# Multirotor inspection drone

**Who and why**
- For inspection and security contractors who survey plant, power lines and fences.
- They arrive by van, fly several times a day, and hang their own instruments under the craft.

**Flight**
- Payload: 10 kg.
- Hover: 30 minutes without payload, at about 4,700 W.
- Supply: 44.4 V nominal, to suit customers' chargers.
- If any one motor stops with full payload aboard, the craft still comes down under control.
- A remote stop cuts every motor.
- It senses obstacles ahead and its height above ground.

**Size and handling**
- At most 2.4 m corner to corner over the turning propellers.
- Packs without tools into 1,000 × 700 × 650 mm, legs and propellers on.
- At most 35 kg with batteries, without payload.
- Batteries change without tools, in gloves. Nothing lifted out weighs over 7 kg.

**Camera**
- Daylight and thermal pictures, steadied.
- Looks from 25° above level to straight down, and 140° to either side.

**Payload interface**
- Eight M4 threads in two rows of four, on a 50 mm grid.
- M12 five-pin socket to IEC 61076-2-101, with battery voltage at 3 A and CAN.
- Instruments up to 250 mm high clear the ground.

**Conditions**
- −20 to 55 °C, dew and light rain.
- Drifting landings with full payload, one leg touching first.

**Making it**
- 100 a year.
- Built by our metal and plastics workshop. We cannot lay up carbon fibre; bought carbon parts are allowed.

## Design

## What the brief turns into

I set 28 kg without payload and 38 kg with it. The second is 373 N, or 47 N per rotor if there are eight. Three cases size the structure:

- **Full thrust:** 225 N up at each arm's end.
- **Landing:** slightly more than the whole weight on one foot, 420 N up with 210 N sideways.
- **Blade pull:** 0.055 kg × (461 rad/s)² × 0.18 m = 2.1 kN at 4,400 rpm.

## Rotors, arms and batteries

A stopped motor must leave lift at its corner, and the craft must still pack small. I size the first two layouts for 2.4 m, with 50 mm between tips where rotors are neighbours.

| Option | What it comes to | Verdict |
|---|---|---|
| Four single rotors | 965 mm propellers, 1,700 W ideal hover power | Least power, but a stopped motor loses a corner |
| Eight rotors in a ring | 628 mm propellers, 1,850 W | Outer arms of 524 mm instead of 345 make the folded craft more than 1,000 mm long; eight folds to lock |
| **Four coaxial pairs** | 737 mm propellers, 2,230 W | Chosen: four arms, 2,151 mm across |
| Arms that unplug | Five leads an arm, 20 connections per set-up | Loses to arms that fold with their leads in place |
| One battery | About 11.6 kg | Over 7 kg; two of 5.8 kg pass |

The coaxial pairs cost hover power, and I accept that for the packing. Neighbouring axes stand 1,000 mm apart, so the discs clear by 263 mm. The two rotors of a pair run 251 mm apart.

## Power and each rotor's torque

The ideal 2,230 W becomes 4,700 W at 47% overall efficiency. Two packs of 44.4 V and 30 Ah hold 2,664 Wh.

With payload, power rises as mass to the power 1.5: 4,700 × (38/28)^1.5 = 7,430 W, or 167 A. At 85% motor efficiency that is 790 W a shaft at about 2,830 rpm, so 2.7 N m against 3 N m rated.

If one motor stops, its partner must give 93 N until lift is shifted. Half of a pair's 225 N is 112 N, so the thrust is there. Doubling its thrust at most doubles its torque, to about 5.4 N m, above the rating but within the 7 N m peak: enough to land, not to carry on, if the motor stands the heat that long; that is to be measured.

Each motor turns on a 12 mm shaft in two 6901 bearings. The controllers sit in the pods behind finned covers, in the rotor wash, with short phase leads.

## Blades that fold

Each blade swings on a 6 mm shoulder screw held between hub and cap. The shoulder enters the hub by 2 mm, so the thread bears no shear. Taken as a point load, the blade's pull bends the screw to about 310 MPa, which class 12.9 stands. Disc springs give friction, and the hub's posts stop the blade at 98° each way.

## Arms and their folds

Without carbon, the arm is an eight-sided aluminium tube, 34 mm across with a 1.5 mm wall. At its inner end it sees 225 N × 0.301 m = 68 N m, or 45 MPa.

The fold turns on two short 6 mm pins, one above and one below, which leave the middle free for the leads. The moment there is 225 × 0.345 = 78 N m. Over 27.6 mm between the pins' bearing lengths that is 2.8 kN, or 99 MPa in shear.

A knurled M10 × 1 knob drives a cone into the tongue. The seat lies 0.1 mm aside, so the cone wedges the arm against its stop. A sprung ball keeps the knob from shaking loose. Front arms fold 145° along the flanks; rear arms fold 75° to lie behind the tail. A second seat locks each folded arm.

## Legs

The leg leans 19° in all, so the landing puts 420 sin 19° + 210 cos 19° = 336 N across it. At the socket's upper grip that is 336 × 0.355 = 119 N m. Printed nylon alone would be weak here, so a 22 × 2 mm aluminium tube runs up inside. Carrying all of it, the tube reaches 207 MPa against a yield of about 240.

## Batteries and body

Two aluminium decks clamp the four arm roots. A tray hangs below them and carries the batteries, the power board and the payload posts. The posts pass through the belly, so the shell carries no payload.

The packs drop into a closed, drained tub and latch as they are pressed home. Grip height under the handle is 32 mm. A key in each pack's socket stops a reversed pack from making contact. A third pack would lengthen the flight, but could pass 35 kg.

## Camera

Two direct-drive motors turn a 64 mm ball on rubber mounts. A 0.15 kg camera group 2 mm out of balance needs 0.003 N m, against 0.02 in tilt. Pan has 0.06 N m for a 0.2 kg group. Pins stop both axes before the leads wind up.

## Materials and processes at 100 a year

| Pieces | Material | Process and what it asks |
|---|---|---|
| Decks, tray, payload plate | 6061-T6 | Laser-cut flat, then tapped |
| Arm roots, clevises, tongues, hubs, caps | 7075-T6 | Milled; cutter radii in inside corners |
| Arm tubes, leg cores | 6061-T6 | Sawn and drilled |
| Pods, collars, heat sinks, motor bases, bells | 6061-T6 | Turned or milled |
| Motor shafts, lock knobs, latch buttons | Stainless 420 | Turned |
| Top and belly shells | PC-ABS | Moulded; 1° draft, 2.4 mm wall |
| Battery bay, cases, lids | PC-ABS V0 | Moulded, flame-rated |
| Nose, leg sockets, gimbal mount, ball | PA12 | Powder-printed; undercuts need no tool |
| Legs; feet | PA6-GF30; EPDM | Moulded |

Moulds are hard to justify at this volume, so pieces with many undercuts are printed.

**Bought:** carbon blades, stators and magnets, bearings, controllers, cells and their managers, connectors, radios, radar, height sensor, gimbal motors and camera.

## Leads

Four 4.4 mm supply leads and one 4 mm signal lead pass each fold. They fill about half of the sleeve's 14 mm bore. Slack snakes in the tube, because folding draws some of it out.

## Assembly and service

Motors, pods and outer arms are built on the bench. The roots go on the lower deck, then the tray, electronics, upper deck and battery bay. Outer arms are pinned in and wired. Nose, legs and gimbal follow, then belly, payload plate and top. The batteries go in, the keepers are set to their bolts, and propellers go on last. For service the batteries come out first; then four shell screws and the keepers' four free the top.

## Check against the brief

The model that follows does not yet have the lock switches, the larger propellers, their stronger motors, the roll motor, the board coatings, the charger adapter and the cool box asked for below. They hold up its release. So do two trials: of the lift shift, and of how warm a pack may start.

- **10 kg payload:** lift met on paper. At the packs' 400 A limit the rotors lift about 68 kg, 1.7 times a loaded craft of 40 kg. Steady torque is missed with the 815 mm propellers needed below: 2.7 × 40/38 × 815/737 = 3.1 N m against 3 rated, so the motors must be stronger.
- **30 minutes at 4,700 W:** missed on paper at 30 kg; still to be tested. At 28 kg it uses 88% of the charge. My first sum of the pieces is nearer 30 kg; that means 5,200 W and 31 minutes to empty, with no reserve. The propellers must grow to about 737 × 5,200/4,700 = 815 mm. They then pass close to the rear legs, so arm length, motor torque and packed size must be worked out again.
- **44.4 V:** met, two 22.2 V blocks in series. Customers' chargers need an adapter to the pack's blade socket, still to be designed.
- **One motor stopped:** to be tested. With lift left as it was, the partner has 112 N against the 93 N needed, or 98 N if the craft weighs 30 kg, which leaves little for control. So the flight controller must be set to shift lift to the other diagonal: with 80 N here and opposite, its two corners give 392/2 − 80 = 116 N each, and the partner keeps 32 N for control.
- **Remote stop, obstacle and height sensing:** fitted; to be tested.
- **2.4 m span:** met, 2,151 mm. Propellers of 815 mm make it 2 × 707 + 815 = 2,229 mm, plus twice whatever the arms gain.
- **Packed size:** met with 737 mm propellers, about 890 × 614 × 562 mm; still open with 815 mm ones.
- **35 kg:** met, 28 to 30 kg estimated.
- **Battery change:** weight met, 5.8 kg each, and no tools. Use in gloves is to be tested. The latch button is turned with a head 14 mm across, because the 7 mm head of a bought shoulder screw gives a gloved thumb little to push.
- **Camera:** travel met, 30° up, 90° down, 160° each way. The front propellers enter the picture to the sides; legs, belly and payload enter it toward the rear. A front leg crosses the level view at 113°, within the 140° asked: leg or gimbal must move, or the buyer be asked; that stays open. Steadying is missed in roll: there is no roll axis, so the horizon tips when the craft banks. A third gimbal motor must level it; its room and weight are to be worked out.
- **Payload interface:** threads and room met: eight M4 on the 50 mm grid, and 305 mm clear below the plate's screws against 250. The M12 socket's 3 A fuse may not carry 3 A in the heat; its size is to be worked out.
- **−20 to 55 °C:** heaters warm cold cells to 15 °C; the charge that takes, and the flight left at −20 °C, are to be worked out. Near 55 °C this is missed: the packs have no cooling aboard, and cell temperature is expected to end a flight before the charge does. Air at 55 °C can hardly cool cells that must stay below about 60 °C, so a cool box for the van must come with the craft, and the packs be cooled in it before they go in. The flight controller must bar take-off if either manager finds its pack too warm to finish the flight; that limit is to be measured.
- **Dew and light rain:** to be tested. The battery bay is closed, but nose, tail and pods have open air slots, so the bare circuit boards inside must be coated.
- **Drifting landing:** to be tested; the printed socket is the weak link. Its stress, and the sink speed that 420 N stands for, must be worked out first.
- **100 a year, no carbon lay-up:** the second is met, with bought blades; the first isn't shown until the moulds are costed against printing.

No switch senses the arm locks. The pilot must check four knobs by hand before each flight. Each fold needs switches that sense the open arm and its seated knob, and no motor may arm until all four report both. Where they sit, how they are sealed and how their leads reach the signal hub are to be worked out.

design.py (build123d, millimetres) builds the pieces and their assembly, and ends with product, the parts list, where each made piece names the folder of its shop programs. Part 1 of 4:

FILE: design.py
"""Coaxial eight-rotor inspection drone with folding arms, two drop-in batteries and a ball camera."""

import functools
import math

from build123d import *


# Layout. The nose points to -y; a radius runs from the middle of the craft along an arm.
ARM_Z = 407  # arm centre lines above the floor
POD_R = 707  # rotor axes
FOLD_R = 362  # fold pins
ARM_ANGLES = (225, 315, 45, 135)  # front left, front right, rear right, rear left
ENDS = ("front", "front", "rear", "rear")
FOLD_SENSES = (-1, 1, 1, -1)  # all four arms fold toward the tail
UPPER_SPINS = (1, -1, 1, -1)  # +1 is anticlockwise from above; each lower rotor turns the other way
PARKED = (-24, 20)  # upper and lower propeller of the front left pod, from +x
M2_HOLE, M3_HOLE, M4_HOLE, M5_HOLE = 2.4, 3.4, 4.5, 5.5
M3_SINK, M4_SINK = 6.8, 9.1  # countersinks for ISO 10642
LEAD_IN = 0.5
PRINT_GAP = 0.3
CORNER = 4.2  # inside corners left by an 8 mm cutter

ARM = 34  # across the flats of the eight-cornered section
ARM_BEVEL = 8
TUBE_WALL = 1.5
TUBE_CORNER = 4.5
BOND_GAP = 0.05
ROOT_R = 128  # inner end of the arm root
ROOT_END_R = 328
ROOT_BLOCK = (36, 44, 35)  # the part between the centre plates
ROOT_TAPER, ROOT_BLEND = 10, 10
ROOT_BEVEL_R = 186  # where the bevels run out
ROOT_BORE = 25
ROOT_SCREWS = [(r, t) for r in (135, 157) for t in (-16.5, 16.5)]  # M5
ROOT_THREAD_DEPTH = 12
ROOT_PIN_R = 310  # screws into the clevis's spigot
MAST_R, WHIP_R = 268, 282  # antennas on the front arms
MAST_THREAD, WHIP_THREAD, ANTENNA_STUD = 8, 5, 4.5

# Fold joint, about the fold radius; the arm folds toward +y
FOLD_ANGLES = {"front": 145, "rear": 75}  # the front arms lie along the flanks, the rear ones side by side behind the tail
PIVOT_Y = 9
PIVOT_D, PIVOT_LENGTH = 6, 16  # ISO 8734
PIVOT_HOLE = PIVOT_D - 0.02
BUSH = (6, 8, 8, 12, 1)  # bore, outside, length, flange, flange thickness
BUSH_SEAT = 0.95  # the flange stands just proud of the tongue
CLEVIS_W, CLEVIS_H = 36, 53
CLEVIS_BACK = ROOT_END_R - FOLD_R
CLEVIS_TIP, CLEVIS_TIP_W = 40, 22
CLEVIS_RAMP = (CLEVIS_H - CLEVIS_W) / 2 / math.tan(math.radians(30))  # the cheeks rise from the sleeve over this length
CLEVIS_STEP_X, CLEVIS_STEP = 8, 1.5  # the upper cheek is thinner toward its tip
CLEVIS_WALL, STOP_X = 5.5, 8  # the side wall; its end stops an open arm, and its inside a folded rear arm
CHEEK_GAP = 34.2
FULL_FOLD = math.radians(FOLD_ANGLES["front"])
CLEVIS_FLOOR = -((ARM / 2 - PIVOT_Y) - (CLEVIS_W / 2 - PIVOT_Y) * math.cos(FULL_FOLD)) / math.sin(FULL_FOLD)  # its edge stops a folded front arm
SPIGOT_LENGTH, SPIGOT_BORE = 36, 17
EAR_R, EAR_GAP, EAR_NOTCH_Y, HEEL_R = 21, 18, -12, 5  # the notch clears the side wall's end
TONGUE_END, TONGUE_BORE = 44, SPIGOT_BORE
TONGUE_BEVEL_X = 15
PLUG_LENGTH, PLUG_GAP = 40, 0.15  # the glue line takes up the scatter of the drawn tube
FOLD_SLEEVE, SLEEVE_PROUD = (14, SPIGOT_BORE - 2 * BOND_GAP), 1.5  # lines clevis and tongue, where the leads bend and slide
CLEVIS_SLEEVE = round(CLEVIS_FLOOR - CLEVIS_BACK + SPIGOT_LENGTH + 2 * SLEEVE_PROUD)
TONGUE_SLEEVE = TONGUE_END + PLUG_LENGTH - STOP_X + 2 * SLEEVE_PROUD
LOCK_X, LOCK_THREAD, LOCK_PITCH = 11, 10, 1
LOCK_CONE = (8, 4, 60)  # the knob's tip: diameter at the tongue's face, depth, angle
LOCK_OFFSET = 0.1  # each seat is so much wider and set aside, so that the cone wedges the tongue against its stop
LOCK_TRAVEL = 4.5
KNOB_D, KNOB_H, KNOB_NECK = 22, 4, 7
RETAINER = (38, 24, 2)  # a keyhole plate round the knob's neck keeps it on the craft
RETAINER_SCREW_X, KEYHOLE_X = 15.5, -6
KNOB_LIFT = RETAINER[2] + 0.5  # from the head to the cheek, when the cone is seated
KNOB_THREAD = (KNOB_LIFT + LOCK_TRAVEL, KNOB_LIFT + (CLEVIS_H - CHEEK_GAP) / 2 - 0.8)
KNOB_TIP = KNOB_LIFT + (CLEVIS_H - ARM) / 2 + LOCK_CONE[1]
DETENT_R, DETENT_D, DETENTS = 8.3, 1.5, 12  # a sprung ball clicks into these holes in the head, and keeps the knob from shaking loose
PLUNGER = (4, 9, 2.5, 0.8)  # thread, length, ball, stroke
BALL_IN = PLUNGER[3] - (KNOB_LIFT - RETAINER[2]) - PLUNGER[2] / 2 + math.sqrt(PLUNGER[2] ** 2 - DETENT_D**2) / 2  # as it sits in a hole

# Pod, with +x outward along the arm
POD_D, POD_H, POD_BORE = 78, 110, 64
POD_SEAT_D, POD_SEAT_DEPTH = 70, 8.5  # register for a motor base
POD_FLAT = 35
POD_SIDE_FLAT_H, POD_BACK_FLAT_H = 90, 64
POD_SCREW_Y = 12.5
POD_CABLE_HOLE = 24
MOTOR_SCREW_Z = 50.8
MOTOR_SCREW_ANGLES = (70, 110, 250, 290)
MOTOR_SCREW_R = POD_D / 2 - 0.2
CONTROLLER_WINDOW = (28, 68)
LAMP_WINDOW = (40, 44)
VENT = (8.5, 3.2)
VENT_Z, VENT_PITCH, VENT_COUNT = 43, 11.5, 5
COLLAR_LENGTH, COLLAR_WALL, COLLAR_PLAY = 35, 3.2, 0.1  # the pinch screw takes up the play
COLLAR_FLANGE = (34, 62, 5)
COLLAR_SCREW_Z = 25
COLLAR_LUG, LUG_CORNER = (14, 30, 22), 3.1  # wide, below the arm's centre, long
COLLAR_SLIT = 2.5
COLLAR_RELIEF = (2, 50)  # a saw cut frees one jaw from the bolted flange, and the other carries the pod: wide, across the saw
RELIEF_AT = (COLLAR_RELIEF[1] / 2, -(ARM / 2 + COLLAR_LUG[1]) / 2)  # y and z of the saw's centre
SLIT_END = COLLAR_FLANGE[2] + COLLAR_RELIEF[0] / 2
COLLAR_SCREW_X = 14  # pinch screw and locating screws, from the pod
PINCH_Z = -25
TUBE_LENGTH = POD_R - POD_FLAT - FOLD_R - TONGUE_END
SINK = (40, 89.5, 3)  # foot plate of the heat sink
SINK_SCREW_Z = 40
SINK_BLOCK = (-36, 36, 10)  # from and to along the pod, height
SINK_HUMP = (26, -10, 13.5)  # over the capacitors: wide, upper end, height
SINK_POCKET = (20, 20, 11)
FIN_GAP, FIN_PITCH, FIN_COUNT = 2.5, 4.5, 10
CONTROLLER = (26, 64, 10)
BULLET, BULLET_YS = (4, 5.5, 6), (1, -6)  # its supply sockets: bore, outside, length
LENS_RIM, LENS_PROUD, LENS_WALL, LENS_BACK, LENS_BOSS_D = 1.5, 1.2, 2, 27, 4.6
LENS_CORNER = LENS_WALL / 2  # inside
LAMP_BOARD = (36, 42, 1.6)
LAMP_SCREW_Z = 17

# Motor, from the end face of the pod outward
BASE_H, BASE_SPIGOT, BASE_RECESS_D, BASE_WEB_Z = 6, 8, 60, 2
BASE_TUBE = (36, 32, 45)  # shoulder diameter, stator seat diameter, top
BASE_BORE = 21
BASE_VENT_D, BASE_VENT_R, BASE_VENTS = 10, 24, 6
BEARING_PRESS, JOURNAL_PLAY = 0.01, 0.01  # M6 and g6: the outer rings are pressed in, and the shaft slides through the inner ones
LEAD_BUSH = (8.2, BASE_VENT_D, 5, 11.6, 1)  # bore, outside, length, flange, flange thickness
MOTOR_BEARING = (12, 24, 6, 15.8)  # 6901: bore, outside, width, inner ring
RACEWAY_DEPTH, RING_GAP = 0.5, 0.1
STATOR_D, STATOR_Z, STATOR_STACK, STATOR_SLOTS, COIL_END = 67, 19, 24, 24, 4
AIR_GAP, MAGNET_T, MAGNET_W, MAGNETS, RING_D = 0.5, 2, 6, 28, 75
RING_H = STATOR_STACK + 1
RING_Z = STATOR_Z - 0.5
BELL_Z, BELL_FLOOR, BELL_TOP = 7, 48, 54
BELL_BOSS_D, BELL_BOSS_TOP = 34, 54.5
BELL_RIM_D, BELL_HUB_D, BELL_SPOKE, BELL_SPOKES, BELL_CORNER = 72, 38, 6, 6, 3.2
BELL_SLOTS, BELL_SLOT_Z, BELL_SLOT_H, BELL_SLOT_D, BELL_SLOT_R = 18, 49, 3, 12, 41.3
BELL_HOLE_D, BELL_HOLE_Z = 4.5, 14
SHAFT_COLLAR, SHAFT_SEAT, SHAFT_SPIGOT, SHAFT_SPIGOT_H = 15, 10, 8, 3
SHAFT_PRESS = 0.04
SHAFT_END, SHAFT_THREAD_DEPTH = -1.5, 10
SHIM = (12.1, 18, 0.8)  # bears the thrust: at the circlip of an upper motor, at the collar of a lower one
WAVE_WASHER = (12.2, 18, SHIM[2], 0.2)  # at the other end, it preloads the bearings with 25 N: bore, outside, fitted height, sheet
COLLAR_Z = BASE_TUBE[2] + SHIM[2]
CIRCLIP = (11.5, 1.1, 1)  # DIN 471 12 x 1: groove diameter, groove width, ring
GROOVE_Z = BASE_WEB_Z - SHIM[2] - CIRCLIP[2]

# Propeller, from the bell's boss outward
PROPELLER_D = 737
BLADE_PIVOT, BLADE_PIN = 29, 6
BLADE_SCREW = (BLADE_PIN, 16, 5, 9.5, 3.86, 2.4, 10, 4.5, 3)  # ISO 7379 6 x 16
HUB_W, HUB_T, HUB_GAP = 18, 11.5, 10
HUB_POST_X, HUB_POST_D, HUB_MAST_D = 12.5, 6, 8
CAP_W, CAP_T, CAP_BEVEL = 16, 4, 1.5
BLADE_PILOT = BLADE_SCREW[1] - HUB_GAP - CAP_T  # the shoulder reaches so far into the hub, so that its thread bears no shear
THRUST_WASHER_T, DISC_SPRING_H = 1.6, 0.55
DISC_SPRING = (6.2, 12.5, 0.35, DISC_SPRING_H)  # DIN 2093 C 12.5, 0.8 high when free
BLADE_ROOT_T = HUB_GAP - THRUST_WASHER_T - DISC_SPRING_H
BLADE_EYE_R, BLADE_FLARE, BLADE_NECK_W, BLADE_NECK_X = 10, 30, 30, 38
BLADE_BUSH_D = 10  # steel, laminated into the eye
BLADE_SWING = 180 - BLADE_FLARE - math.degrees(math.asin((BLADE_EYE_R + HUB_POST_D / 2) / (BLADE_PIVOT - HUB_POST_X)))  # until the root's flank meets a post
BLADE_TIP = PROPELLER_D / 2 - BLADE_PIVOT
BLADE_ROWS = [  # from the pivot, chord, pitch angle, thickness, edge land
    (BLADE_NECK_X, BLADE_NECK_W, 0, 7, 4), (60, 52, 11, 6.5, 1.6), (90, 64, 11, 5.5, 1), (140, 63, 10, 4.6, 0.9),
    (200, 54, 9, 3.8, 0.9), (260, 42, 8, 3.1, 0.9), (310, 28, 7, 2.3, 0.9), (BLADE_TIP, 13, 6.5, 1.4, 0.9),
]
BLADE_CAMBER = 0.05  # of the chord
BLADE_FULLNESS = ((0, 0), (0.06, 0.5), (0.18, 0.88), (0.35, 1), (0.6, 0.8), (0.82, 0.42), (1, 0))  # thickness along the chord
BLADE_Z = POD_H / 2 + BELL_BOSS_TOP + HUB_T + DISC_SPRING_H + BLADE_ROOT_T / 2

# Legs
LEG_LEAN, LEG_RAKE = 16, 11  # outward, and fore or aft
LEG_TILT = math.degrees(math.atan(math.hypot(math.tan(math.radians(LEG_LEAN)), math.tan(math.radians(LEG_RAKE)))))
LEG_TOP_R = {"front": 190, "rear": 238}  # where a leg's axis meets the underside of its arm
LEG_LENGTH, LEG_TOP_W, LEG_LOW_W, LEG_WALL = 260, 32, 27, 2.5
TENON_LENGTH, LEG_BOLT_Z = 45, 240
LEG_DRAFT = math.degrees(math.atan((LEG_TOP_W - LEG_LOW_W) / 2 / LEG_LENGTH))
LEG_CORNER = LEG_WALL / 2  # inside the leg, and on the tenon and the plug that fit it
LEG_GATE = (0, (LEG_TOP_W - LEG_WALL) / 2, LEG_LENGTH)
FOOT_H, FOOT_TOP_W, FOOT_LOW_W = 25, 29.5, 28
FOOT_PLUG_Z, FOOT_HOLLOW_D, FOOT_HOLLOW_Z = 42, 14, 10
SOCKET_W, SOCKET_HOLLOW = 35, (29, 85)  # the column's hollow narrows toward the arm: wide, long
LEG_CORE, CORE_GAP = (22, 2, 168), 0.15  # a bonded tube carries a landing's moment from the tenon up the column: outside, wall, long
SADDLE_T, SADDLE_W = 10, 50  # its flanks carry a drifting landing's moment to four M5 screws
SADDLE_TOP = ARM_BEVEL - ARM / 2
SADDLE_BEVEL = ARM_BEVEL + (SADDLE_W - ARM) / 2 - SADDLE_T * (math.sqrt(2) - 1)
SADDLE_SPAN = {"front": (191, 250), "rear": (208, 286)}
SADDLE_SCREW_R = {"front": (200, 240), "rear": (216, 272)}
LEG_BOX_DEPTH, LEG_BOX_END, LEG_BOX_ROOF = 37, 298, 12  # the deep bracket of a rear leg
GUSSET_W, GUSSET_DEPTH = 32, 34  # of a front leg, in front of that bracket

# Centre frame, with heights from the arms' plane
PLATE_T, TRAY_T = 3, 3
DECK_GAP = ROOT_BLOCK[2]
LOWER_PLATE_Z, UPPER_PLATE_Z = -DECK_GAP / 2 - PLATE_T, DECK_GAP / 2
PLATE_WAIST = [(96, -166, 8), (98, -137, 4), (132, -103, 4), (132, 103, 4), (98, 137, 4), (92, 160, 8)]
LOWER_PLATE_EDGE = [(32, -259, 6), (58, -248, 8), *PLATE_WAIST, (60, 200, 8)]
UPPER_PLATE_EDGE = [(52, -220, 8), *PLATE_WAIST, (66, 192, 8)]
CABLE_NOTCH = (94, 18, 82)  # out to x, from y, to y
DECK_POSTS = [(x, y) for side in (-1, 1) for x, y in ((side * 118, 0), (side * 44, -206))]
TRAY_POSTS = [(side * 81, y) for side in (-1, 1) for y in (-124, 0, 124)]
TRAY_POST_LENGTH, POST_D = 45, 8
TRAY_TOP = LOWER_PLATE_Z - TRAY_POST_LENGTH
TRAY = (136, 260)
TRAY_EAR = 14
TRAY_WINDOWS = [(x, y) for x in (-31, 31) for y in (-38, 38)]
TRAY_WINDOW = (50, 44)
PAYLOAD_X = 25
PAYLOAD_POSTS = [(x, y) for x in (-PAYLOAD_X, PAYLOAD_X) for y in (-90, 90)]  # they reach through the belly
PAYLOAD_POST_LENGTH = 26
PAYLOAD_PLATE = (16, 196, 5, 60)  # rails: wide, long, thick; the web between them
PAYLOAD_PLATE_Z = TRAY_TOP - TRAY_T - PAYLOAD_POST_LENGTH - PAYLOAD_PLATE[2]
PAYLOAD_TAPS = [(x, y) for x in (-PAYLOAD_X, PAYLOAD_X) for y in (-75, -25, 25, 75)]  # M4 on a 50 mm grid
PAYLOAD_SOCKET_Y, PAYLOAD_SOCKET = -122, (16, 20, 4, 15)  # M12, IEC 61076-2-101: panel thread, flange, its height, tail
SHELL_SCREWS = [(x, y) for x in (-118, 118) for y in (-55, 55)]
NOSE_SCREWS = [(side * x, y) for side in (-1, 1) for x, y in ((42, -247), (58, -228))]
NOSE_SCREW_Z = -42
DECK_CABLE_HOLE = (50, 14)
DECK_CABLE_Y = (-203, 141)
GROMMET_WALL, GROMMET_LIP = 1, 1.5

# Fuselage
SHELL, MOULD_WALL = 2, 2.4  # printed and moulded
SHELL_CORNER, COVE_Y = MOULD_WALL / 2, 158  # radius in the shells' inside corners, and how far it runs along under a shoulder
RIB_ROOT = 0.6  # radius at the ribs, bosses and laps of all mouldings
DRAFT, SHUT_OFF = 1, 2.5  # on walls, and where the mould's halves slide shut
TOP, BOTTOM, SIDE, SHOULDER_X = 109, -94, 106, 137
NOSE_Y, NOSE_SEAM, TAIL_Y = -285, -171, 235
TIP_TOP = (31, NOSE_Y, 26)
BEVEL_TOP, BEVEL_LOW = (37, -281, 29), (37, -281, -30)
CHEEK_TOP, CHEEK_LOW = (75, -245, 38), (75, -245, -37)
JAW_TOP, JAW_LOW = (102, -180, 48), (102, -180, -45)
BROW, TEMPLE, DECK = (45, -165, TOP), (81, -163, 94), (76, -125, TOP)
KEEL, BILGE = (35, -150, BOTTOM), (77, -140, -87)
FLANK_TOP, FLANK_LOW = (SIDE, 0, 46), (SIDE, 0, -60)
STERN_TOP, STERN_LOW = (48, TAIL_Y, 38), (48, TAIL_Y, -35)
QUARTER_TOP, QUARTER_LOW = (SIDE, 168, 44), (SIDE, 168, -48)
NAPE, HEEL = (52, 152, TOP), (45, 150, BOTTOM)
SHOULDER = [(SIDE, 40), (SHOULDER_X, 24), (SHOULDER_X + 1.1, 0), (SHOULDER_X, -25), (125, -53), (SIDE, -53)]
SHOULDER_R, SHOULDER_Y = 190, 167
LEG_NOTCH = ((161, 21.5, 4), (182, 19.5, -56))  # for a front arm with its leg: from the radius, half width, at the height
LIP_H, LIP_T = 5, 1.7  # on the nose
LAP_H, LAP_PLAY = 2.8, 0.15  # half the wall of one moulding reaches into the next
BOSS_D, WELL_D, BOSS_FLOOR, WELL_FLOOR = 10, 6.5, 4, 2.8
CHANNEL = (62, -200, -24.5)  # for the gimbal: wide, rear end, roof
RADAR = (56, 16, 44)
RADAR_Z, RADAR_SCREW_X = 1, 20
HEADLAMP = (33, 7, 5)
HEADLAMP_AT = (51, 19)  # x and z of its middle
INTAKE = (28, 45, 3)
INTAKE_AT = (94, 1)
INTAKE_SLOT, INTAKE_PITCH, INTAKE_SLOTS = 3, 8, 5
KEYPAD = (18, 34, 1)
KEYPAD_Z = 79
RANGER = (36, 20, 14)  # height sensor
RANGER_Y, RANGER_EYE = 120, (30, 13)
EXHAUST, EXHAUST_Y, EXHAUST_PITCH, EXHAUST_SLOTS = (60, 4), 195, 9, 5  # under the tail
DRAIN_D, DRAIN_PITCH = 4, (50, 280)  # let out dew and spray

# Battery, from the middle of its underside
PACK_X = 36
BAY_WALL, BAY_PLAY = 2, 0.6  # a closed tub guides the batteries home and keeps the rain from the electrics
BAY_SEAL = (3, 2.2)  # foam between its rim and the roof: free, squeezed
BAY_TOP = TOP - MOULD_WALL - BAY_SEAL[1]
BAY_SCREWS = [(x, y) for x in (-45, 45) for y in (-85, 85)]
BAY_DRAINS, DRAIN_TUBE = [(0, -96), (0, 96)], (4, 6)  # they lead out through the belly, before and behind the power board
BAY_BOSS_D, BAY_GATE_D = 9, 4
BAY_CORNER, BAY_FLOOR_CORNER = 2, BAY_WALL / 2  # inside; the outside has one wall more
PACK_Z = TRAY_TOP + BAY_WALL
PACK = (70, 254, TOP - PACK_Z)
PACK_WALL, PACK_BEVEL, PACK_PLAY, PACK_DRAFT = 2.2, 5, 0.5, 0.6
PACK_CORNER = PACK_WALL / 2  # inside case and lid
PACK_FOOT = (54, 18, 2.8)  # a ring of ribs at each end
PACK_FOOT_Y, RIB = 111, 1.6
SOCKET_GUARD, SOCKET_GUARD_Y = (12, 2.2), 13  # ribs beside the socket
GATE_DISH, GATE_DISH_SLOPE = (16, 4, 0.8), 65  # in the bay's floor, under the gate's scar on the rear one of these ribs: wide, long, deep
PACK_FLOOR = PACK_FOOT[2] + PACK_WALL
CELL = (9.2, 113, 170)  # six leave 12 per cent of their thickness free, to swell into
CELLS_A_BLOCK = 6
CELL_PAD, CELL_PAD_CORNER, CELL_PAD_Z = (100, 140, 5), 4, 90  # soft foam on both sides of a block
MANAGER, MANAGER_Z = (50, 16, 100), 45  # upright between the blocks' tabs
CELL_BLOCK_Y = (MANAGER[1] + CELL[1]) / 2
PACK_VENT, PACK_VENT_X = (3, 8, 0.3), 26  # hole, membrane, its thickness
PACK_SOCKET, SOCKET_FLANGE = (35, 15, 16), (44, 22, 1.5)  # it lies within the feet's height
LID_H, LID_EDGE, LID_TOP_W = 22, 14, 46
HANDLE = (8, 150, 24, 8)  # wide, long, high, thick
FINGER_WELL = (92, 104, 16)  # across the lid, it makes the grip 32 high: long at its floor and at the top, deep
HANDLE_FOOT, HANDLE_SCREW_Y, HANDLE_THREAD_DEPTH = 16, 65, 9
LATCH = (16, 30, 9)
LATCH_Z, LATCH_REACH, LATCH_TRAVEL = 8, 5, 5.5
LATCH_RAMP = (8.5, 30)  # high, degrees from upright
LATCH_BUTTON = (4, 6, 3, 7, 2.3, 1.5, 14, 3, 1.2)  # shoulder and its length, thread and its length, neck and its length, head and its height, slot; the head is wide for a gloved thumb
LATCH_SCREW_Y = 19  # from the bolt's nose
LATCH_SPRING = (0.5, 4.5, 11, 20, 16)  # wire, outside, coils, free, fitted
LATCH_SPRING_HOLE = (5, 8)
KEEPER = (25, 12, 21, 4)  # wide, thick, high, bevel
KEEPER_WINDOW = (19, LATCH[2] + 1.6)
KEEPER_FOOT, KEEPER_SCREW_X = (56, 3, 3.1), 25  # wide, thick, fillet
KEEPER_POST = (6, 80)  # they take the pull of a latch to the upper plate
KEEPER_Y = -PACK[1] / 2 - 1 - KEEPER[1] / 2

# Boards and avionics
POWER_BOARD = (112, 150, 2.4)
POWER_SCREWS = [(x, y) for x in (-42, 42) for y in (-68, 68)]
POWER_SPACER = 15
POWER_BOARD_Z = TRAY_TOP - TRAY_T - POWER_SPACER - POWER_BOARD[2]
PACK_PLUG, PLUG_NOSE = (38, 18, 14.5), (28, 9, 19)  # its foot on the board, and the nose that stands up into a battery
PLUG_FLOAT = (1.2, 1.5)  # sideways and in depth; the contacts float, so that the bay alone locates the battery
PLUG_KEY, PLUG_KEY_X = (3, 4.5), 6  # the socket's rib, wide and deep: a reversed battery stands on the plug's nose
PLUG_SEAL_T = 5  # foam, squeezed to 3.5 under the bay's floor
ARM_PLUG = (26, 16, 8)  # XT60, mated
ARM_PLUG_X, ARM_PLUG_YS = 55, (-50, -28, 28, 50)
PACK_PIN_D, PACK_PIN_X = 5, 12
ARM_PIN_D, ARM_PIN_X, ARM_PIN_YS = 3, 47, (-3.6, 3.6)
HUB_BOARD = (110, 56, 1.6)
HUB_BOARD_Y, HUB_SPACER = -166, 5
HUB_BOARD_SCREWS = [(x, y) for x in (-50, 50) for y in (-23, 23)]
HUB_BOARD_Z = UPPER_PLATE_Z + PLATE_T + HUB_SPACER
AUTOPILOT, AUTOPILOT_Y, FOAM_T = (76, 44, 22), -162, 5
CONVERTER, CONVERTER_AT = (70, 42, 22), (0, 174)
BACKUP, BACKUP_AT = (30, 22, 14), (-66, -160)
RADIO, RADIO_AT = (44, 36, 20), (32, 170)
RECEIVER, RECEIVER_AT = (44, 36, 14), (-32, 170)
MODULE_EAR = (9, 12, 3)
MAST, WHIP, STUB = (26, 23, 47), (6, 78), (9, 44)

# Gimbal, from the centre of the ball
GIMBAL_Y, GIMBAL_Z = -232, 256.5
BALL_R, BALL_WALL, BALL_FLAT, BALL_SEAM = 32, 2, 27.3, -14
LENSES = ((11, 25), (-15, 19))  # height and diameter of the daylight and the thermal window
WINDOW_Y, WINDOW_T = -18.5, 1.5
CAMERA = (22, 24, 42)
CAMERA_SCREW_Z = 9
YOKE_IN, YOKE_OUT, YOKE_W, YOKE_ARC = 28, 34.5, 22, 33
YOKE_TOP, YOKE_CROWN, YOKE_SHOULDER = 38.5, 15, 23
YOKE_GROOVE, YOKE_CABLE_HOLE, YOKE_GRIP = 2.6, 8, 3.5
PAN_MOTOR = (33, 13, 27, 18)  # diameter, bell height, whole height, screw circle
TILT_MOTOR = (26, 8.5, 12, 14)
MOTOR_CROSS = (45, 135, 225, 315)
PAN_SCREW_ANGLES = (45, 225, 315)  # the cable groove takes the fourth place
TILT_BEARING = (10, 19, 5, 12.9)  # 6800
TILT_SEAT, TILT_PRESS = TILT_BEARING[1] + 0.03, 0.005  # the seat is bored after sintering and the ring bonded in; the pin is k5
TILT_PIN_BORE, TILT_PIN_HEAD, TILT_PIN_SIDE_HOLE = 7, (13, 1), 4
TILT_PIN_SLEEVE = (3.2, TILT_PIN_SIDE_HOLE - 2 * BOND_GAP, 2)
BULKHEAD_T = 3
DAMPER_XY, DAMPER_H, DAMPER_D, DAMPER_NECK, DAMPER_LIP = 15, 15, 13, 6, (8.5, 2)
DAMPER_PLATE = (44, 3)
DAMPER_PLATE_Z = YOKE_TOP + PAN_MOTOR[2]
MOUNT_Z = DAMPER_PLATE_Z + DAMPER_PLATE[1] + DAMPER_H
MOUNT = (61, 52, ARM_Z + LOWER_PLATE_Z - GIMBAL_Z - MOUNT_Z)
MOUNT_SCREWS = [(x, y) for x in (-25, 25) for y in (-20, 20)]
STUB_X, SWAY = 27, 3  # the damper plate is notched, to sway so far beside the antennas
STUB_BOSS = 10
GIMBAL_DRIVER = (34, 30, 8)
DRIVER_FACE_Y = MOUNT[1] / 2 - SHELL - GIMBAL_DRIVER[2]
CABLE_BUSH = (6, YOKE_CABLE_HOLE, 4, 10, 1)
LEAD_HOLE, PAN_LEAD_Y, TILT_LEAD_Z = 4, 9, 8
PAN_RANGE, TILT_RANGE, OVERRUN = (-160, 160), (-30, 90), 5  # hard stops just beyond keep a hand from winding up the leads
STOP_PIN, PAN_POST = (2, 12), (4, 25)  # ISO 8734, and a spacer M2
STOP_PIN_HOLE, STOP_PIN_PLAY = STOP_PIN[0] + BOND_GAP, 0.3
PAN_STOP_ANGLE, PAN_PIN_R, PAN_POST_R, PAN_STOP_OVERLAP = -20, 18.3, 19, 2
PAN_PIN_SPOT = (4, 3.5)  # a spot face starts the drill in the yoke's sloping shoulder: across, below the crown
PAN_PIN_Z = DAMPER_PLATE_Z - PAN_POST[1] + PAN_STOP_OVERLAP - STOP_PIN[1]  # the pin stands on the floor of its hole
TILT_STOP_ANGLE, TILT_STOP_R = 110, 13.3
LENS_RING = (1.5, 1.2)  # a step round each window: wide, deep

LOW = (Align.CENTER, Align.CENTER, Align.MIN)
HIGH = (Align.CENTER, Align.CENTER, Align.MAX)


def outline(corners, plane=Plane.XY):
    """A sketch through corners (x, y), or (x, y, radius) where a corner is rounded."""
    points = [c[:2] for c in corners]
    if sum(a[0] * b[1] - a[1] * b[0] for a, b in zip(points, points[1:] + points[:1])) < 0:
        points.reverse()
    with BuildSketch(plane) as sketch:
        Polygon(*points, align=None)
        for x, y, radius in (c for c in corners if len(c) == 3):
            fillet(sketch.vertices().sort_by_distance((x, y, 0))[0], radius)
    return sketch.sketch


def both_sides(half):
    """The corners of a symmetric outline, from those on its +x side."""
    return [*half, *((-c[0], *c[1:]) for c in reversed(half) if c[0])]


def bevelled(width, height, bevel, *radius):
    a, b = width / 2, height / 2
    return both_sides([(a - bevel, -b, *radius), (a, bevel - b, *radius), (a, b - bevel, *radius), (a - bevel, b, *radius)])


def arm_section(grow=0, *radius):
    return bevelled(ARM + 2 * grow, ARM + 2 * grow, ARM_BEVEL + grow * (2 - math.sqrt(2)), *radius)


def eight_sides(across, *radius):
    return bevelled(across, across, across * (1 - math.sqrt(0.5)), *radius)


def tapered_down(plan, depth, angle):
    """A prism that hangs from a level sketch and narrows downward."""
    with BuildPart() as prism:
        extrude(plan, -depth)
        draft(prism.faces().sort_by(Axis.Z)[1:-1], Plane(plan.face()), -angle)
    return prism.part


def sharp_edges(part, inside=True):
    """The edges at which two faces of a solid meet in an inside corner, or else in an outside one."""
    normals = {}
    for face in part.faces():
        for edge in face.edges():
            normals.setdefault(edge, []).append(face.normal_at(edge @ 0.5))
    corners = [(edge, *pair) for edge, pair in normals.items() if len(pair) == 2 and pair[0].get_angle(pair[1]) > 15]
    return ShapeList(edge for edge, a, b in corners if part.is_inside(edge @ 0.5 + 0.05 * (a - b).normalized()) == inside)


def lap_edges(part, seat, tip):
    """The root and the tip of a lap, which rises or sinks from a level face at the height seat."""
    ring, end = (part.faces().filter_by(Plane.XY).filter_by_position(Axis.Z, z - 0.01, z + 0.01)[0] for z in (seat, tip))
    return ring.inner_wires().edges() + end.outer_wire().edges()


def toward(origin, direction):
    """A place whose z axis has that direction: the mouth of a hole, or the seat of a screw."""
    return Plane(origin=origin, z_dir=direction).location


def radial(angle, radius, z):
    return Rot(0, 0, angle) * Pos(radius, 0, z) * Rot(0, 90, 0)


def on_circle(diameter, angles):
    return [(diameter / 2 * math.cos(math.radians(a)), diameter / 2 * math.sin(math.radians(a))) for a in angles]


def pins(places, d, length, draft=DRAFT):
    """Cones that widen from d along each place's z axis."""
    with BuildPart() as cones:
        with Locations(*places):
            Cone(d / 2, d / 2 + length * math.tan(math.radians(draft)), length, align=LOW)
    return cones.part


# Arms and fold joints

def arm_bevel(start, end, y, z):
    """What a bevel takes from the edge (y, z) of an arm; it runs out in a cone at start."""
    reach = ARM_BEVEL + LEAD_IN
    tip_y, tip_z, rise = y * (ARM / 2 + LEAD_IN), z * (ARM / 2 - reach), reach + 1
    with BuildPart() as cut:
        extrude(outline([(tip_y, tip_z), (tip_y - rise, tip_z + z * rise), (tip_y + rise, tip_z + z * rise)], Plane.YZ.offset(start)), end - start)
        with Locations(toward((start, tip_y, tip_z), (0, 0, z))):
            Cone(0, rise, rise, align=LOW)
    return cut.part


def saddle_seats(end, stand_off=0):
    """The screws of a leg socket, square to the two lower bevels of the arm; x is the radius."""
    half = (ARM - ARM_BEVEL) / 2 + stand_off * math.sqrt(0.5)
    return [toward((r, side * half, -half), (0, side, -1)) for r in SADDLE_SCREW_R[end] for side in (-1, 1)]


def arm_root(end):
    length, (block, wide, high) = ROOT_END_R - ROOT_R, ROOT_BLOCK
    half = [(0, wide / 2, 2), (block, wide / 2, 2), (block + ROOT_TAPER, ARM / 2, ROOT_BLEND), (length, ARM / 2)]
    with BuildPart() as root:
        extrude(outline(over_and_under(half)), high / 2, both=True)
        with Locations(*[(block + length / 2, 0, z * (ARM + 2) / 2) for z in (-1, 1)]):
            Box(length, 2 * wide, 2, mode=Mode.SUBTRACT)
        for y in (-1, 1):
            for z in (-1, 1):
                add(arm_bevel(ROOT_BEVEL_R - ROOT_R, length + 1, y, z), mode=Mode.SUBTRACT)
        with Locations(toward((length, 0, 0), (1, 0, 0)), toward((0, 0, 0), (-1, 0, 0))):
            CounterSinkHole(ROOT_BORE / 2, ROOT_BORE / 2 + LEAD_IN, length / 2, 90)
        with Locations(*[(r - ROOT_R, t, high / 2) for r, t in ROOT_SCREWS]):
            Hole(4.2 / 2)
        with Locations(*[toward((r - ROOT_R, t, z * high / 2), (0, 0, z)) for r, t in ROOT_SCREWS for z in (-1, 1)]):
            Hole(5 / 2, ROOT_THREAD_DEPTH)
        with Locations(*[toward((ROOT_PIN_R - ROOT_R, 0, z * ARM / 2), (0, 0, z)) for z in (-1, 1)]):
            CounterSinkHole(M3_HOLE / 2, M3_SINK / 2, ARM / 4, 90)
        with Locations(*[Pos(-ROOT_R, 0, 0) * seat for seat in saddle_seats(end)]):
            Hole(5 / 2, ARM / 4)
        if end == "front":
            with Locations((MAST_R - ROOT_R, 0, ARM / 2)):
                Hole(MAST_THREAD / 2, ARM / 4)
            with Locations((WHIP_R - ROOT_R, 0, -ARM / 2)):
                Hole(WHIP_THREAD / 2, ARM / 4)
    return root.part


def make_front_arm_root():
    return arm_root("front")


def make_rear_arm_root():
    return arm_root("rear")


def over_and_under(half):
    return [*half, *((c[0], -c[1], *c[2:]) for c in reversed(half))]


CLEVIS_SIDE = over_and_under([(CLEVIS_BACK, CLEVIS_W / 2), (CLEVIS_BACK + CLEVIS_RAMP, CLEVIS_H / 2), (2 * CLEVIS_TIP, CLEVIS_H / 2)])


RETAINER_SCREWS = [(side * RETAINER_SCREW_X, 0) for side in (-1, 1)]
DETENT_HOLES = on_circle(2 * DETENT_R, range(0, 360, 360 // DETENTS))
CONE_SLOPE = math.tan(math.radians(LOCK_CONE[2] / 2))
SEAT_R = LOCK_CONE[0] / 2 + LOCK_OFFSET


def make_right_fold_clevis():
    w, h, tip = CLEVIS_W / 2, CLEVIS_H / 2, CLEVIS_TIP_W / 2
    plan = [(CLEVIS_BACK, -w), (STOP_X + CLEVIS_WALL, -w, 10), (CLEVIS_TIP, -tip, 8), (CLEVIS_TIP, tip, 8), (STOP_X + CLEVIS_WALL, w, 10), (CLEVIS_BACK, w)]
    with BuildPart() as clevis:
        extrude(outline(plan), h, both=True)
        extrude(outline(CLEVIS_SIDE, Plane.XZ), CLEVIS_W, both=True, mode=Mode.INTERSECT)
        with Locations((CLEVIS_STEP_X + CLEVIS_TIP / 2, 0, h)):
            Box(CLEVIS_TIP, CLEVIS_W, CLEVIS_STEP, align=HIGH, mode=Mode.SUBTRACT)
        mouth = [(CLEVIS_FLOOR, -CHEEK_GAP / 2, CORNER), (2 * CLEVIS_TIP, -CHEEK_GAP / 2), (2 * CLEVIS_TIP, CHEEK_GAP / 2), (CLEVIS_FLOOR, CHEEK_GAP / 2, CORNER)]
        extrude(outline(mouth, Plane.XZ.offset(-w)), CLEVIS_W - CLEVIS_WALL, mode=Mode.SUBTRACT)
        extrude(outline([(max(c[0], STOP_X), *c[1:]) for c in mouth], Plane.XZ), CLEVIS_W, both=True, mode=Mode.SUBTRACT)
        with Locations(toward((CLEVIS_BACK, 0, 0), (-1, 0, 0))):
            Cylinder(ROOT_BORE / 2 - BOND_GAP, SPIGOT_LENGTH, align=LOW)
        chamfer(clevis.edges().sort_by(Axis.X)[0], LEAD_IN)
        with Locations(toward((CLEVIS_BACK - SPIGOT_LENGTH, 0, 0), (-1, 0, 0))):
            CounterSinkHole(SPIGOT_BORE / 2, SPIGOT_BORE / 2 + 1, SPIGOT_LENGTH - CLEVIS_BACK + CLEVIS_FLOOR + 1, 90)
        with Locations(*[toward((0, PIVOT_Y, z * h), (0, 0, z)) for z in (-1, 1)]):
            CounterSinkHole(PIVOT_HOLE / 2, PIVOT_D / 2 + LEAD_IN, h, 90)
        with BuildSketch(Plane.XY):
            with Locations((LOCK_X, 0)):
                Circle(LOCK_THREAD / 2)
                with Locations((DETENT_R, 0)):
                    Circle(PLUNGER[0] / 2)
                with Locations(*RETAINER_SCREWS):
                    Circle(3 / 2)
        extrude(amount=-h, mode=Mode.SUBTRACT)
        with Locations((LOCK_X + DETENT_R, 0, h)):  # the plunger is driven through the upper cheek
            Hole(M4_HOLE / 2, h)
        with Locations((ROOT_PIN_R - FOLD_R, 0, h)):
            Hole(3 / 2)
    return clevis.part


def make_left_fold_clevis():
    with BuildPart() as clevis:
        add(mirror(make_right_fold_clevis(), Plane.XZ, mode=Mode.PRIVATE))
    return clevis.part


def about_pivot(radius, angle):
    x, y = on_circle(2 * radius, [angle])[0]
    return x, y + PIVOT_Y


def lock_seats(end):
    """Where the knob finds the tongue of the open and of the folded arm."""
    radius, angle = math.hypot(LOCK_X, PIVOT_Y), -math.degrees(math.atan2(PIVOT_Y, LOCK_X))
    aside = math.degrees(LOCK_OFFSET / radius)
    return [about_pivot(radius, angle + aside), about_pivot(radius, angle - FOLD_ANGLES[end] - aside)]


def tongue_plan(end):
    """The ears of a rear tongue have a heel, whose flat comes to lie on the clevis's side wall."""
    reach, facing = PIVOT_Y + CLEVIS_W / 2 - CLEVIS_WALL, 270 - FOLD_ANGLES["rear"]
    heel = ((reach - (ARM / 2 - PIVOT_Y) * math.sin(math.radians(facing))) / math.cos(math.radians(facing)), ARM / 2)
    with BuildSketch() as plan:
        with Locations((0, PIVOT_Y)):
            Circle(EAR_R)
        Rectangle(2 * TONGUE_END, ARM, mode=Mode.INTERSECT)
        if end == "rear":
            add(outline([(0, ARM / 2), heel, about_pivot(reach, facing), about_pivot(EAR_R, facing + math.degrees(math.acos(EAR_R / reach)))]))
            fillet(plan.vertices().sort_by_distance((*heel, 0))[0], HEEL_R)
        with Locations((STOP_X - CORNER, 0)):
            Rectangle(TONGUE_END - STOP_X + CORNER, ARM, align=(Align.MIN, Align.CENTER))
        with Locations((STOP_X - CORNER, EAR_NOTCH_Y - ARM / 2)):
            SlotCenterToCenter(ARM, 2 * CORNER, rotation=90, mode=Mode.SUBTRACT)
    return plan.sketch


def fold_tongue(end):
    """Alike above and below, so that it serves a left and a right arm."""
    a, length = ARM / 2, TONGUE_END + PLUG_LENGTH
    with BuildPart() as tongue:
        extrude(tongue_plan(end), a, both=True)
        for z in (-1, 1):
            add(arm_bevel(TONGUE_BEVEL_X, TONGUE_END + 1, 1, z), mode=Mode.SUBTRACT)
            add(arm_bevel(STOP_X, TONGUE_END + 1, -1, z), mode=Mode.SUBTRACT)
        extrude(outline(arm_section(-TUBE_WALL - PLUG_GAP), Plane.YZ.offset(TONGUE_END)), PLUG_LENGTH)
        chamfer(tongue.faces().sort_by(Axis.X)[-1].edges(), LEAD_IN)
        fork = [(STOP_X, -EAR_GAP / 2, CORNER), (STOP_X, EAR_GAP / 2, CORNER), (-ARM, EAR_GAP / 2), (-ARM, -EAR_GAP / 2)]
        extrude(outline(fork, Plane.XZ), ARM, both=True, mode=Mode.SUBTRACT)
        with Locations(toward((length, 0, 0), (1, 0, 0))):
            Hole(TONGUE_BORE / 2, length)
        with Locations(*[toward((0, PIVOT_Y, z * a), (0, 0, z)) for z in (-1, 1)]):
            CounterBoreHole(BUSH[1] / 2, BUSH[3] / 2 + 0.2, BUSH_SEAT, a)
        with Locations(*[toward((x, y, z * a), (0, 0, z)) for x, y in lock_seats(end) for z in (-1, 1)]):
            Cone(0, SEAT_R, SEAT_R / CONE_SLOPE, align=HIGH, mode=Mode.SUBTRACT)
        with Locations(toward((TONGUE_END + PLUG_LENGTH / 2, a, 0), (0, 1, 0))):
            Hole(4 / 2, a)
    return tongue.part


def make_front_fold_tongue():
    return fold_tongue("front")


def make_rear_fold_tongue():
    return fold_tongue("rear")


def knob_shank():
    """From the thread's end to the tip of the cone."""
    (across, depth, _), end = LOCK_CONE, KNOB_THREAD[1]
    cone = [(across / 2 + (KNOB_TIP - depth - z) * CONE_SLOPE, z) for z in (end + LEAD_IN, KNOB_TIP)]
    return [(LOCK_THREAD / 2, end), *cone]


def make_lock_knob():
    """The knurled head lies under z = 0; the cone bolts the tongue, and presses it against its stop and the upper cheek."""
    r, neck = KNOB_D / 2, KNOB_NECK / 2
    profile = [(0, -KNOB_H), (r - LEAD_IN, -KNOB_H), (r, LEAD_IN - KNOB_H), (r, -LEAD_IN), (r - LEAD_IN, 0), (neck, 0), (neck, KNOB_THREAD[0]), (LOCK_THREAD / 2, KNOB_THREAD[0]), *knob_shank(), (0, KNOB_TIP)]
    with BuildPart() as knob:
        revolve(outline(profile, Plane.XZ), Axis.Z)
        with Locations(*DETENT_HOLES):
            Hole(DETENT_D / 2, KNOB_H)
    return knob.part


def make_knob_retainer():
    """The knob's thread passes the wide end of the keyhole."""
    with BuildPart() as plate:
        with BuildSketch():
            RectangleRounded(*RETAINER[:2], 8)
            with Locations((KEYHOLE_X, 0)):
                Circle(LOCK_THREAD / 2 + PRINT_GAP, mode=Mode.SUBTRACT)
            SlotCenterPoint((KEYHOLE_X / 2, 0), (0, 0), KNOB_NECK + 2 * PRINT_GAP, mode=Mode.SUBTRACT)
            for places, d in ((RETAINER_SCREWS, M3_HOLE), ([(DETENT_R, 0)], M4_HOLE)):
                with Locations(*places):
                    Circle(d / 2, mode=Mode.SUBTRACT)
        extrude(amount=RETAINER[2])
    return plate.part


def make_arm_tube():
    with BuildPart() as tube:
        extrude(outline(arm_section(0, TUBE_CORNER), Plane.YZ), TUBE_LENGTH)
        extrude(outline(arm_section(-TUBE_WALL), Plane.YZ), TUBE_LENGTH, mode=Mode.SUBTRACT)
        with Locations(toward((PLUG_LENGTH / 2, ARM / 2, 0), (0, 1, 0))):
            Hole(M4_HOLE / 2, ARM / 2)
        with Locations(toward((TUBE_LENGTH - COLLAR_SCREW_X, 0, 0), (0, 1, 0))):
            Hole(3.2 / 2, ARM)
    return tube.part


# Pods

COLLAR_SCREWS = [(y, z) for y in (-POD_SCREW_Y, POD_SCREW_Y) for z in (-COLLAR_SCREW_Z, COLLAR_SCREW_Z)]
SINK_SCREWS = [(x, z) for x in (-POD_SCREW_Y, POD_SCREW_Y) for z in (-SINK_SCREW_Z, SINK_SCREW_Z)]
MOTOR_SCREW_SEATS = [radial(a, MOTOR_SCREW_R, z * MOTOR_SCREW_Z) for z in (1, -1) for a in MOTOR_SCREW_ANGLES]
VENT_PLACES = [((k - (VENT_COUNT - 1) / 2) * VENT_PITCH, z * VENT_Z) for z in (-1, 1) for k in range(VENT_COUNT)]
FIN_GAP_YS = [SINK_HUMP[1] + FIN_GAP / 2 + 0.5 + k * FIN_PITCH for k in range(FIN_COUNT)]
HUMP_Y = (SINK_BLOCK[0] + SINK_HUMP[1]) / 2


def make_pod_collar():
    """A slit clamp on a closed flange, which lies on the pod at x = 0; the tube comes from -x."""
    (lug_w, lug_z, lug_length), face = COLLAR_LUG, Plane.YZ
    sleeve = arm_section(COLLAR_WALL)
    with_lug = both_sides([(lug_w / 2, -lug_z, 1), (lug_w / 2, sleeve[0][1], LUG_CORNER), *sleeve[:4]])
    (side, low), wide = sleeve[1], COLLAR_FLANGE[0] / 2
    flange = [(wide, -COLLAR_FLANGE[1] / 2, 4), (wide, low - side + wide, CORNER), (side, low)]
    with BuildPart() as collar:
        extrude(outline(both_sides(over_and_under(flange)), face), -COLLAR_FLANGE[2])
        extrude(outline(with_lug, face), -lug_length)
        extrude(outline(sleeve, face), -COLLAR_LENGTH)
        extrude(outline(arm_section(COLLAR_PLAY, CORNER), face), -COLLAR_LENGTH, mode=Mode.SUBTRACT)
        chamfer(collar.faces().sort_by(Axis.X)[0].inner_wires()[0].edges(), LEAD_IN)
        with Locations(toward((-COLLAR_FLANGE[2], *RELIEF_AT), (-1, 0, 0))):
            Cylinder(COLLAR_RELIEF[1] / 2, COLLAR_RELIEF[0], align=LOW, mode=Mode.SUBTRACT)
        with BuildSketch():
            with Locations((-SLIT_END, 0)):
                SlotOverall(COLLAR_LENGTH, COLLAR_SLIT, align=(Align.MAX, Align.CENTER))
        extrude(amount=-ARM, mode=Mode.SUBTRACT)
        with Locations(*[toward((0, y, z), (1, 0, 0)) for y, z in COLLAR_SCREWS]):
            Hole(M4_HOLE / 2, COLLAR_FLANGE[2])
        with Locations(toward((-COLLAR_SCREW_X, 0, 0), (0, 1, 0))):
            Hole(3 / 2, ARM)
        with Locations(toward((-COLLAR_SCREW_X, 0, PINCH_Z), (0, 1, 0))):
            Cylinder(M4_HOLE / 2, ARM, align=LOW, mode=Mode.SUBTRACT)
            Cylinder(4 / 2, ARM, align=HIGH, mode=Mode.SUBTRACT)
        with Locations(toward((-COLLAR_SCREW_X, lug_w / 2, PINCH_Z), (0, 1, 0))):
            Cylinder(8 / 2, CORNER, align=LOW, mode=Mode.SUBTRACT)
    return collar.part


def make_pod_housing():
    h, seat = POD_H / 2, POD_SEAT_D / 2
    half = [(POD_BORE / 2, h - POD_SEAT_DEPTH), (seat, h - POD_SEAT_DEPTH), (seat, h - LEAD_IN), (seat + LEAD_IN, h), (POD_D / 2, h)]
    with BuildPart() as pod:
        revolve(outline([*half, *((r, -z) for r, z in reversed(half))], Plane.XZ), Axis.Z)
        with Locations(*[toward((0, side * POD_FLAT, 0), (0, side, 0)) for side in (-1, 1)]):
            Box(POD_SIDE_FLAT_H, POD_SIDE_FLAT_H, POD_D / 4, align=LOW, mode=Mode.SUBTRACT)
        with Locations(toward((-POD_FLAT, 0, 0), (-1, 0, 0))):
            Box(POD_BACK_FLAT_H, POD_BACK_FLAT_H, POD_D / 4, align=LOW, mode=Mode.SUBTRACT)
            Hole(POD_CABLE_HOLE / 2, POD_D / 4)
        with Locations(*[toward((-POD_FLAT, y, z), (-1, 0, 0)) for y, z in COLLAR_SCREWS]):
            Hole(4 / 2, POD_D / 4)
        with BuildSketch(Plane.XZ):
            RectangleRounded(*CONTROLLER_WINDOW, CORNER)
            with Locations(*SINK_SCREWS):
                Circle(3 / 2)
        extrude(amount=POD_D, both=True, mode=Mode.SUBTRACT)
        with BuildSketch(Plane.YZ):
            RectangleRounded(*LAMP_WINDOW, CORNER)
        extrude(amount=POD_D, mode=Mode.SUBTRACT)
        with BuildSketch(Plane.YZ):
            with Locations(*VENT_PLACES):
                SlotOverall(*VENT)
        extrude(amount=POD_D, both=True, mode=Mode.SUBTRACT)
        with Locations(*MOTOR_SCREW_SEATS):
            CounterSinkHole(M3_HOLE / 2, M3_SINK / 2, POD_D / 8, 90)
    return pod.part

def make_heat_sink():
    """The finned cover of a motor controller; y runs up the pod."""
    (low, high, height), (hump_w, hump_end, hump_h) = SINK_BLOCK, SINK_HUMP
    with BuildPart() as sink:
        extrude(outline(bevelled(SINK[0], SINK[1], 3)), SINK[2])
        with Locations((0, (low + high) / 2, 0)):
            Box(SINK[0], high - low, height, align=LOW)
        with BuildSketch():
            with Locations((0, HUMP_Y)):
                RectangleRounded(hump_w, hump_end - low, 1)
        extrude(amount=hump_h)
        with Locations(*[(0, y, SINK[2]) for y in FIN_GAP_YS]):
            Box(SINK[0], FIN_GAP, height, align=LOW, mode=Mode.SUBTRACT)
        with BuildSketch():
            with Locations((0, HUMP_Y)):
                RectangleRounded(*SINK_POCKET[:2], CORNER)
        extrude(amount=SINK_POCKET[2], mode=Mode.SUBTRACT)
        with Locations(*SINK_SCREWS):
            Hole(M3_HOLE / 2)
    return sink.part


def make_pod_lens():
    """Drawn about the pod's axis; it carries the lamp board on its back."""
    (wide, high), r, back = LAMP_WINDOW, POD_D / 2, Plane.YZ.offset(LENS_BACK)
    roof = r + LENS_PROUD - LENS_WALL
    with BuildPart() as hollow:
        with BuildSketch(back) as mouth:
            RectangleRounded(wide - 2 * LENS_WALL, high - 2 * LENS_WALL, CORNER - LENS_WALL)
            with Locations(*[(0, z * (LAMP_SCREW_Z + 4)) for z in (-1, 1)]):
                SlotCenterToCenter(8, LENS_BOSS_D, rotation=90, mode=Mode.SUBTRACT)
            fillet(mouth.vertices().filter_by(lambda v: abs(v.X) < LENS_BOSS_D and abs(v.Y) > LAMP_SCREW_Z + 1), 1.5 * LENS_CORNER)
        extrude(amount=r - LENS_BACK, taper=DRAFT)
        Cylinder(roof, POD_H, rotation=(0, 0, 180), mode=Mode.INTERSECT)
        fillet(hollow.faces().sort_by(Axis.X)[-1].edges(), LENS_CORNER)
    with BuildPart() as lens:
        with BuildSketch(Plane.YZ):
            RectangleRounded(wide + 2 * LENS_RIM, high + 2 * LENS_RIM, CORNER)
        extrude(amount=POD_D)
        Cylinder(r, POD_H, mode=Mode.SUBTRACT)
        with BuildSketch(Plane.YZ.offset(r + LENS_PROUD)):
            RectangleRounded(wide - 2 * BOND_GAP, high - 2 * BOND_GAP, CORNER)
        extrude(amount=r + LENS_PROUD - LENS_BACK, dir=(-1, 0, 0), taper=DRAFT)
        Cylinder(r + LENS_PROUD, POD_H, mode=Mode.INTERSECT)
        add(hollow.part, mode=Mode.SUBTRACT)
        add(pins([toward((roof, 0, z * LAMP_SCREW_Z), (-1, 0, 0)) for z in (-1, 1)], 1.7, roof - LENS_BACK, DRAFT / 2), mode=Mode.SUBTRACT)
    return lens.part


# Motors and propellers

def base_profile():
    shoulder, seat, top = BASE_TUBE
    race, width, spigot = (MOTOR_BEARING[1] - BEARING_PRESS) / 2, MOTOR_BEARING[2], POD_SEAT_D / 2 - 0.03
    outside = [(spigot - LEAD_IN, -BASE_SPIGOT), (spigot, LEAD_IN - BASE_SPIGOT), (spigot, 0), (POD_D / 2, 0), (POD_D / 2, BASE_H), (shoulder / 2, BASE_H),
               (shoulder / 2, STATOR_Z), (seat / 2 - 0.02, STATOR_Z), (seat / 2 - 0.02, top - LEAD_IN), (seat / 2 - LEAD_IN, top)]
    inside = [(race + LEAD_IN, top), (race, top - LEAD_IN), (race, top - width), (BASE_BORE / 2, top - width), (BASE_BORE / 2, BASE_WEB_Z + width), (race, BASE_WEB_Z + width),
              (race, BASE_WEB_Z + LEAD_IN), (race + LEAD_IN, BASE_WEB_Z), (BASE_RECESS_D / 2, BASE_WEB_Z), (BASE_RECESS_D / 2, -BASE_SPIGOT)]
    return outside, inside


def make_motor_base():
    outside, inside = base_profile()
    with BuildPart() as base:
        revolve(outline(outside + inside, Plane.XZ), Axis.Z)
        with PolarLocations(BASE_VENT_R, BASE_VENTS, 90):
            Hole(BASE_VENT_D / 2)
        with Locations(*[radial(a, POD_SEAT_D / 2, MOTOR_SCREW_Z - POD_H / 2) for a in MOTOR_SCREW_ANGLES]):
            Hole(3 / 2, 7)
    return base.part


def bell_profile():
    bore, ring = SHAFT_SEAT / 2, RING_D / 2 + 0.03
    outside = [(POD_D / 2, BELL_Z), (POD_D / 2, BELL_TOP - LEAD_IN), (POD_D / 2 - LEAD_IN, BELL_TOP), (BELL_BOSS_D / 2, BELL_TOP), (BELL_BOSS_D / 2, BELL_BOSS_TOP)]
    inside = [(bore, BELL_BOSS_TOP), (bore, BELL_FLOOR + LEAD_IN), (bore + LEAD_IN, BELL_FLOOR), (BELL_RIM_D / 2 + LEAD_IN, BELL_FLOOR), (BELL_RIM_D / 2 + LEAD_IN, RING_Z + RING_H), (ring, RING_Z + RING_H),
              (ring, BELL_Z + LEAD_IN), (ring + LEAD_IN, BELL_Z)]
    return outside, inside


def make_motor_bell():
    outside, inside = bell_profile()
    with BuildPart() as bell:
        revolve(outline(outside + inside, Plane.XZ), Axis.Z)
        with BuildSketch(Plane.XY.offset(BELL_FLOOR)) as windows:
            Circle(BELL_RIM_D / 2)
            Circle(BELL_HUB_D / 2, mode=Mode.SUBTRACT)
            with PolarLocations(POD_D / 3, BELL_SPOKES, 180 / BELL_SPOKES):  # the blade screws end over windows
                Rectangle(POD_D / 2, BELL_SPOKE, mode=Mode.SUBTRACT)
            fillet(windows.vertices(), BELL_CORNER)
        extrude(amount=BELL_TOP - BELL_FLOOR, mode=Mode.SUBTRACT)
        with Locations((0, 0, BELL_SLOT_Z)):
            with PolarLocations(BELL_SLOT_R, BELL_SLOTS, 180 / BELL_SLOTS):
                Cylinder(BELL_SLOT_D / 2, BELL_SLOT_H, align=LOW, mode=Mode.SUBTRACT)
        with Locations(*[radial((k + 0.5) * 360 / BELL_SLOTS, POD_D / 2, BELL_HOLE_Z) for k in range(BELL_SLOTS)]):
            Hole(BELL_HOLE_D / 2, 4)
        with GridLocations(2 * HUB_POST_X, 0, 2, 1):
            Hole(3 / 2)
    return bell.part


def shaft_profile():
    r, seat, spigot, top = (MOTOR_BEARING[0] - JOURNAL_PLAY) / 2, (SHAFT_SEAT + SHAFT_PRESS) / 2, SHAFT_SPIGOT / 2 - 0.02, BELL_BOSS_TOP + SHAFT_SPIGOT_H
    return [(r - LEAD_IN, SHAFT_END), (r, SHAFT_END + LEAD_IN), (r, COLLAR_Z), (SHAFT_COLLAR / 2, COLLAR_Z), (SHAFT_COLLAR / 2, BELL_FLOOR), (seat, BELL_FLOOR),
            (seat, BELL_BOSS_TOP - 2 * LEAD_IN), (seat - LEAD_IN, BELL_BOSS_TOP - LEAD_IN), (spigot, BELL_BOSS_TOP - LEAD_IN), (spigot, top - LEAD_IN), (spigot - LEAD_IN, top)]


def make_motor_shaft():
    profile = shaft_profile()
    with BuildPart() as shaft:
        revolve(outline([(0, SHAFT_END), *profile, (0, profile[-1][1])], Plane.XZ), Axis.Z)
        with BuildSketch(Plane.XY.offset(GROOVE_Z)):
            Circle(SHAFT_COLLAR / 2)
            Circle(CIRCLIP[0] / 2, mode=Mode.SUBTRACT)
        extrude(amount=CIRCLIP[1], mode=Mode.SUBTRACT)
        with Locations((0, 0, profile[-1][1])):
            Hole(4 / 2, SHAFT_THREAD_DEPTH)
            Hole(3.3 / 2, SHAFT_THREAD_DEPTH + 2)
    return shaft.part


def make_propeller_hub():
    with BuildPart() as hub:
        with BuildSketch():
            SlotCenterToCenter(2 * BLADE_PIVOT, HUB_W)
        extrude(amount=HUB_T)
        Cylinder(HUB_MAST_D / 2, HUB_T + HUB_GAP, align=LOW)
        with GridLocations(2 * HUB_POST_X, 0, 2, 1):
            Cylinder(HUB_POST_D / 2, HUB_T + HUB_GAP, align=LOW)
            Hole(M3_HOLE / 2)
        with Locations(*[(side * BLADE_PIVOT, 0, HUB_T) for side in (-1, 1)]):
            CounterBoreHole(BLADE_SCREW[2] / 2, BLADE_PIN / 2, BLADE_PILOT)
        with Locations(Rot(180, 0, 0)):
            CounterBoreHole(M4_HOLE / 2, SHAFT_SPIGOT / 2, SHAFT_SPIGOT_H + LEAD_IN)
            Cone(SHAFT_SPIGOT / 2, SHAFT_SPIGOT / 2 + LEAD_IN, LEAD_IN, align=HIGH, mode=Mode.SUBTRACT)
    return hub.part


def make_hub_cap():
    with BuildPart() as cap:
        with BuildSketch():
            SlotCenterToCenter(2 * BLADE_PIVOT, CAP_W)
        extrude(amount=CAP_T)
        chamfer(cap.faces().sort_by(Axis.Z)[-1].edges(), CAP_BEVEL)
        Hole(M4_HOLE / 2)
        with GridLocations(2 * HUB_POST_X, 0, 2, 1):
            Hole(M3_HOLE / 2)
        with GridLocations(2 * BLADE_PIVOT, 0, 2, 1):
            Hole((BLADE_PIN + 0.1) / 2)
    return cap.part


def blade_mean_line(row, hand):
    """From the leading to the trailing edge at one row, as (y, z); the row at the root is flat."""
    _, chord, angle, _, _ = row
    y, z = chord * math.cos(math.radians(angle)), chord * math.sin(math.radians(angle))
    camber = BLADE_CAMBER * chord if angle else 0
    return [(hand * y * (0.5 - s), z * (0.5 - s) + camber * (4 * s * (1 - s) - 0.5)) for s, _ in BLADE_FULLNESS]


def blade_section(row, hand):
    """A cambered aerofoil with a narrow land at each edge."""
    x, _, _, thickness, land = row
    skins = [[(y, z + side * (land + (thickness - land) * f) / 2) for (y, z), (_, f) in zip(blade_mean_line(row, hand), BLADE_FULLNESS)] for side in (1, -1)]
    with BuildSketch(Plane.YZ.offset(x)) as section:
        with BuildLine():
            Spline(*skins[0])
            Line(skins[0][-1], skins[1][-1])
            Spline(*reversed(skins[1]))
            Line(skins[1][0], skins[0][0])
        make_face()
    return section.sketch
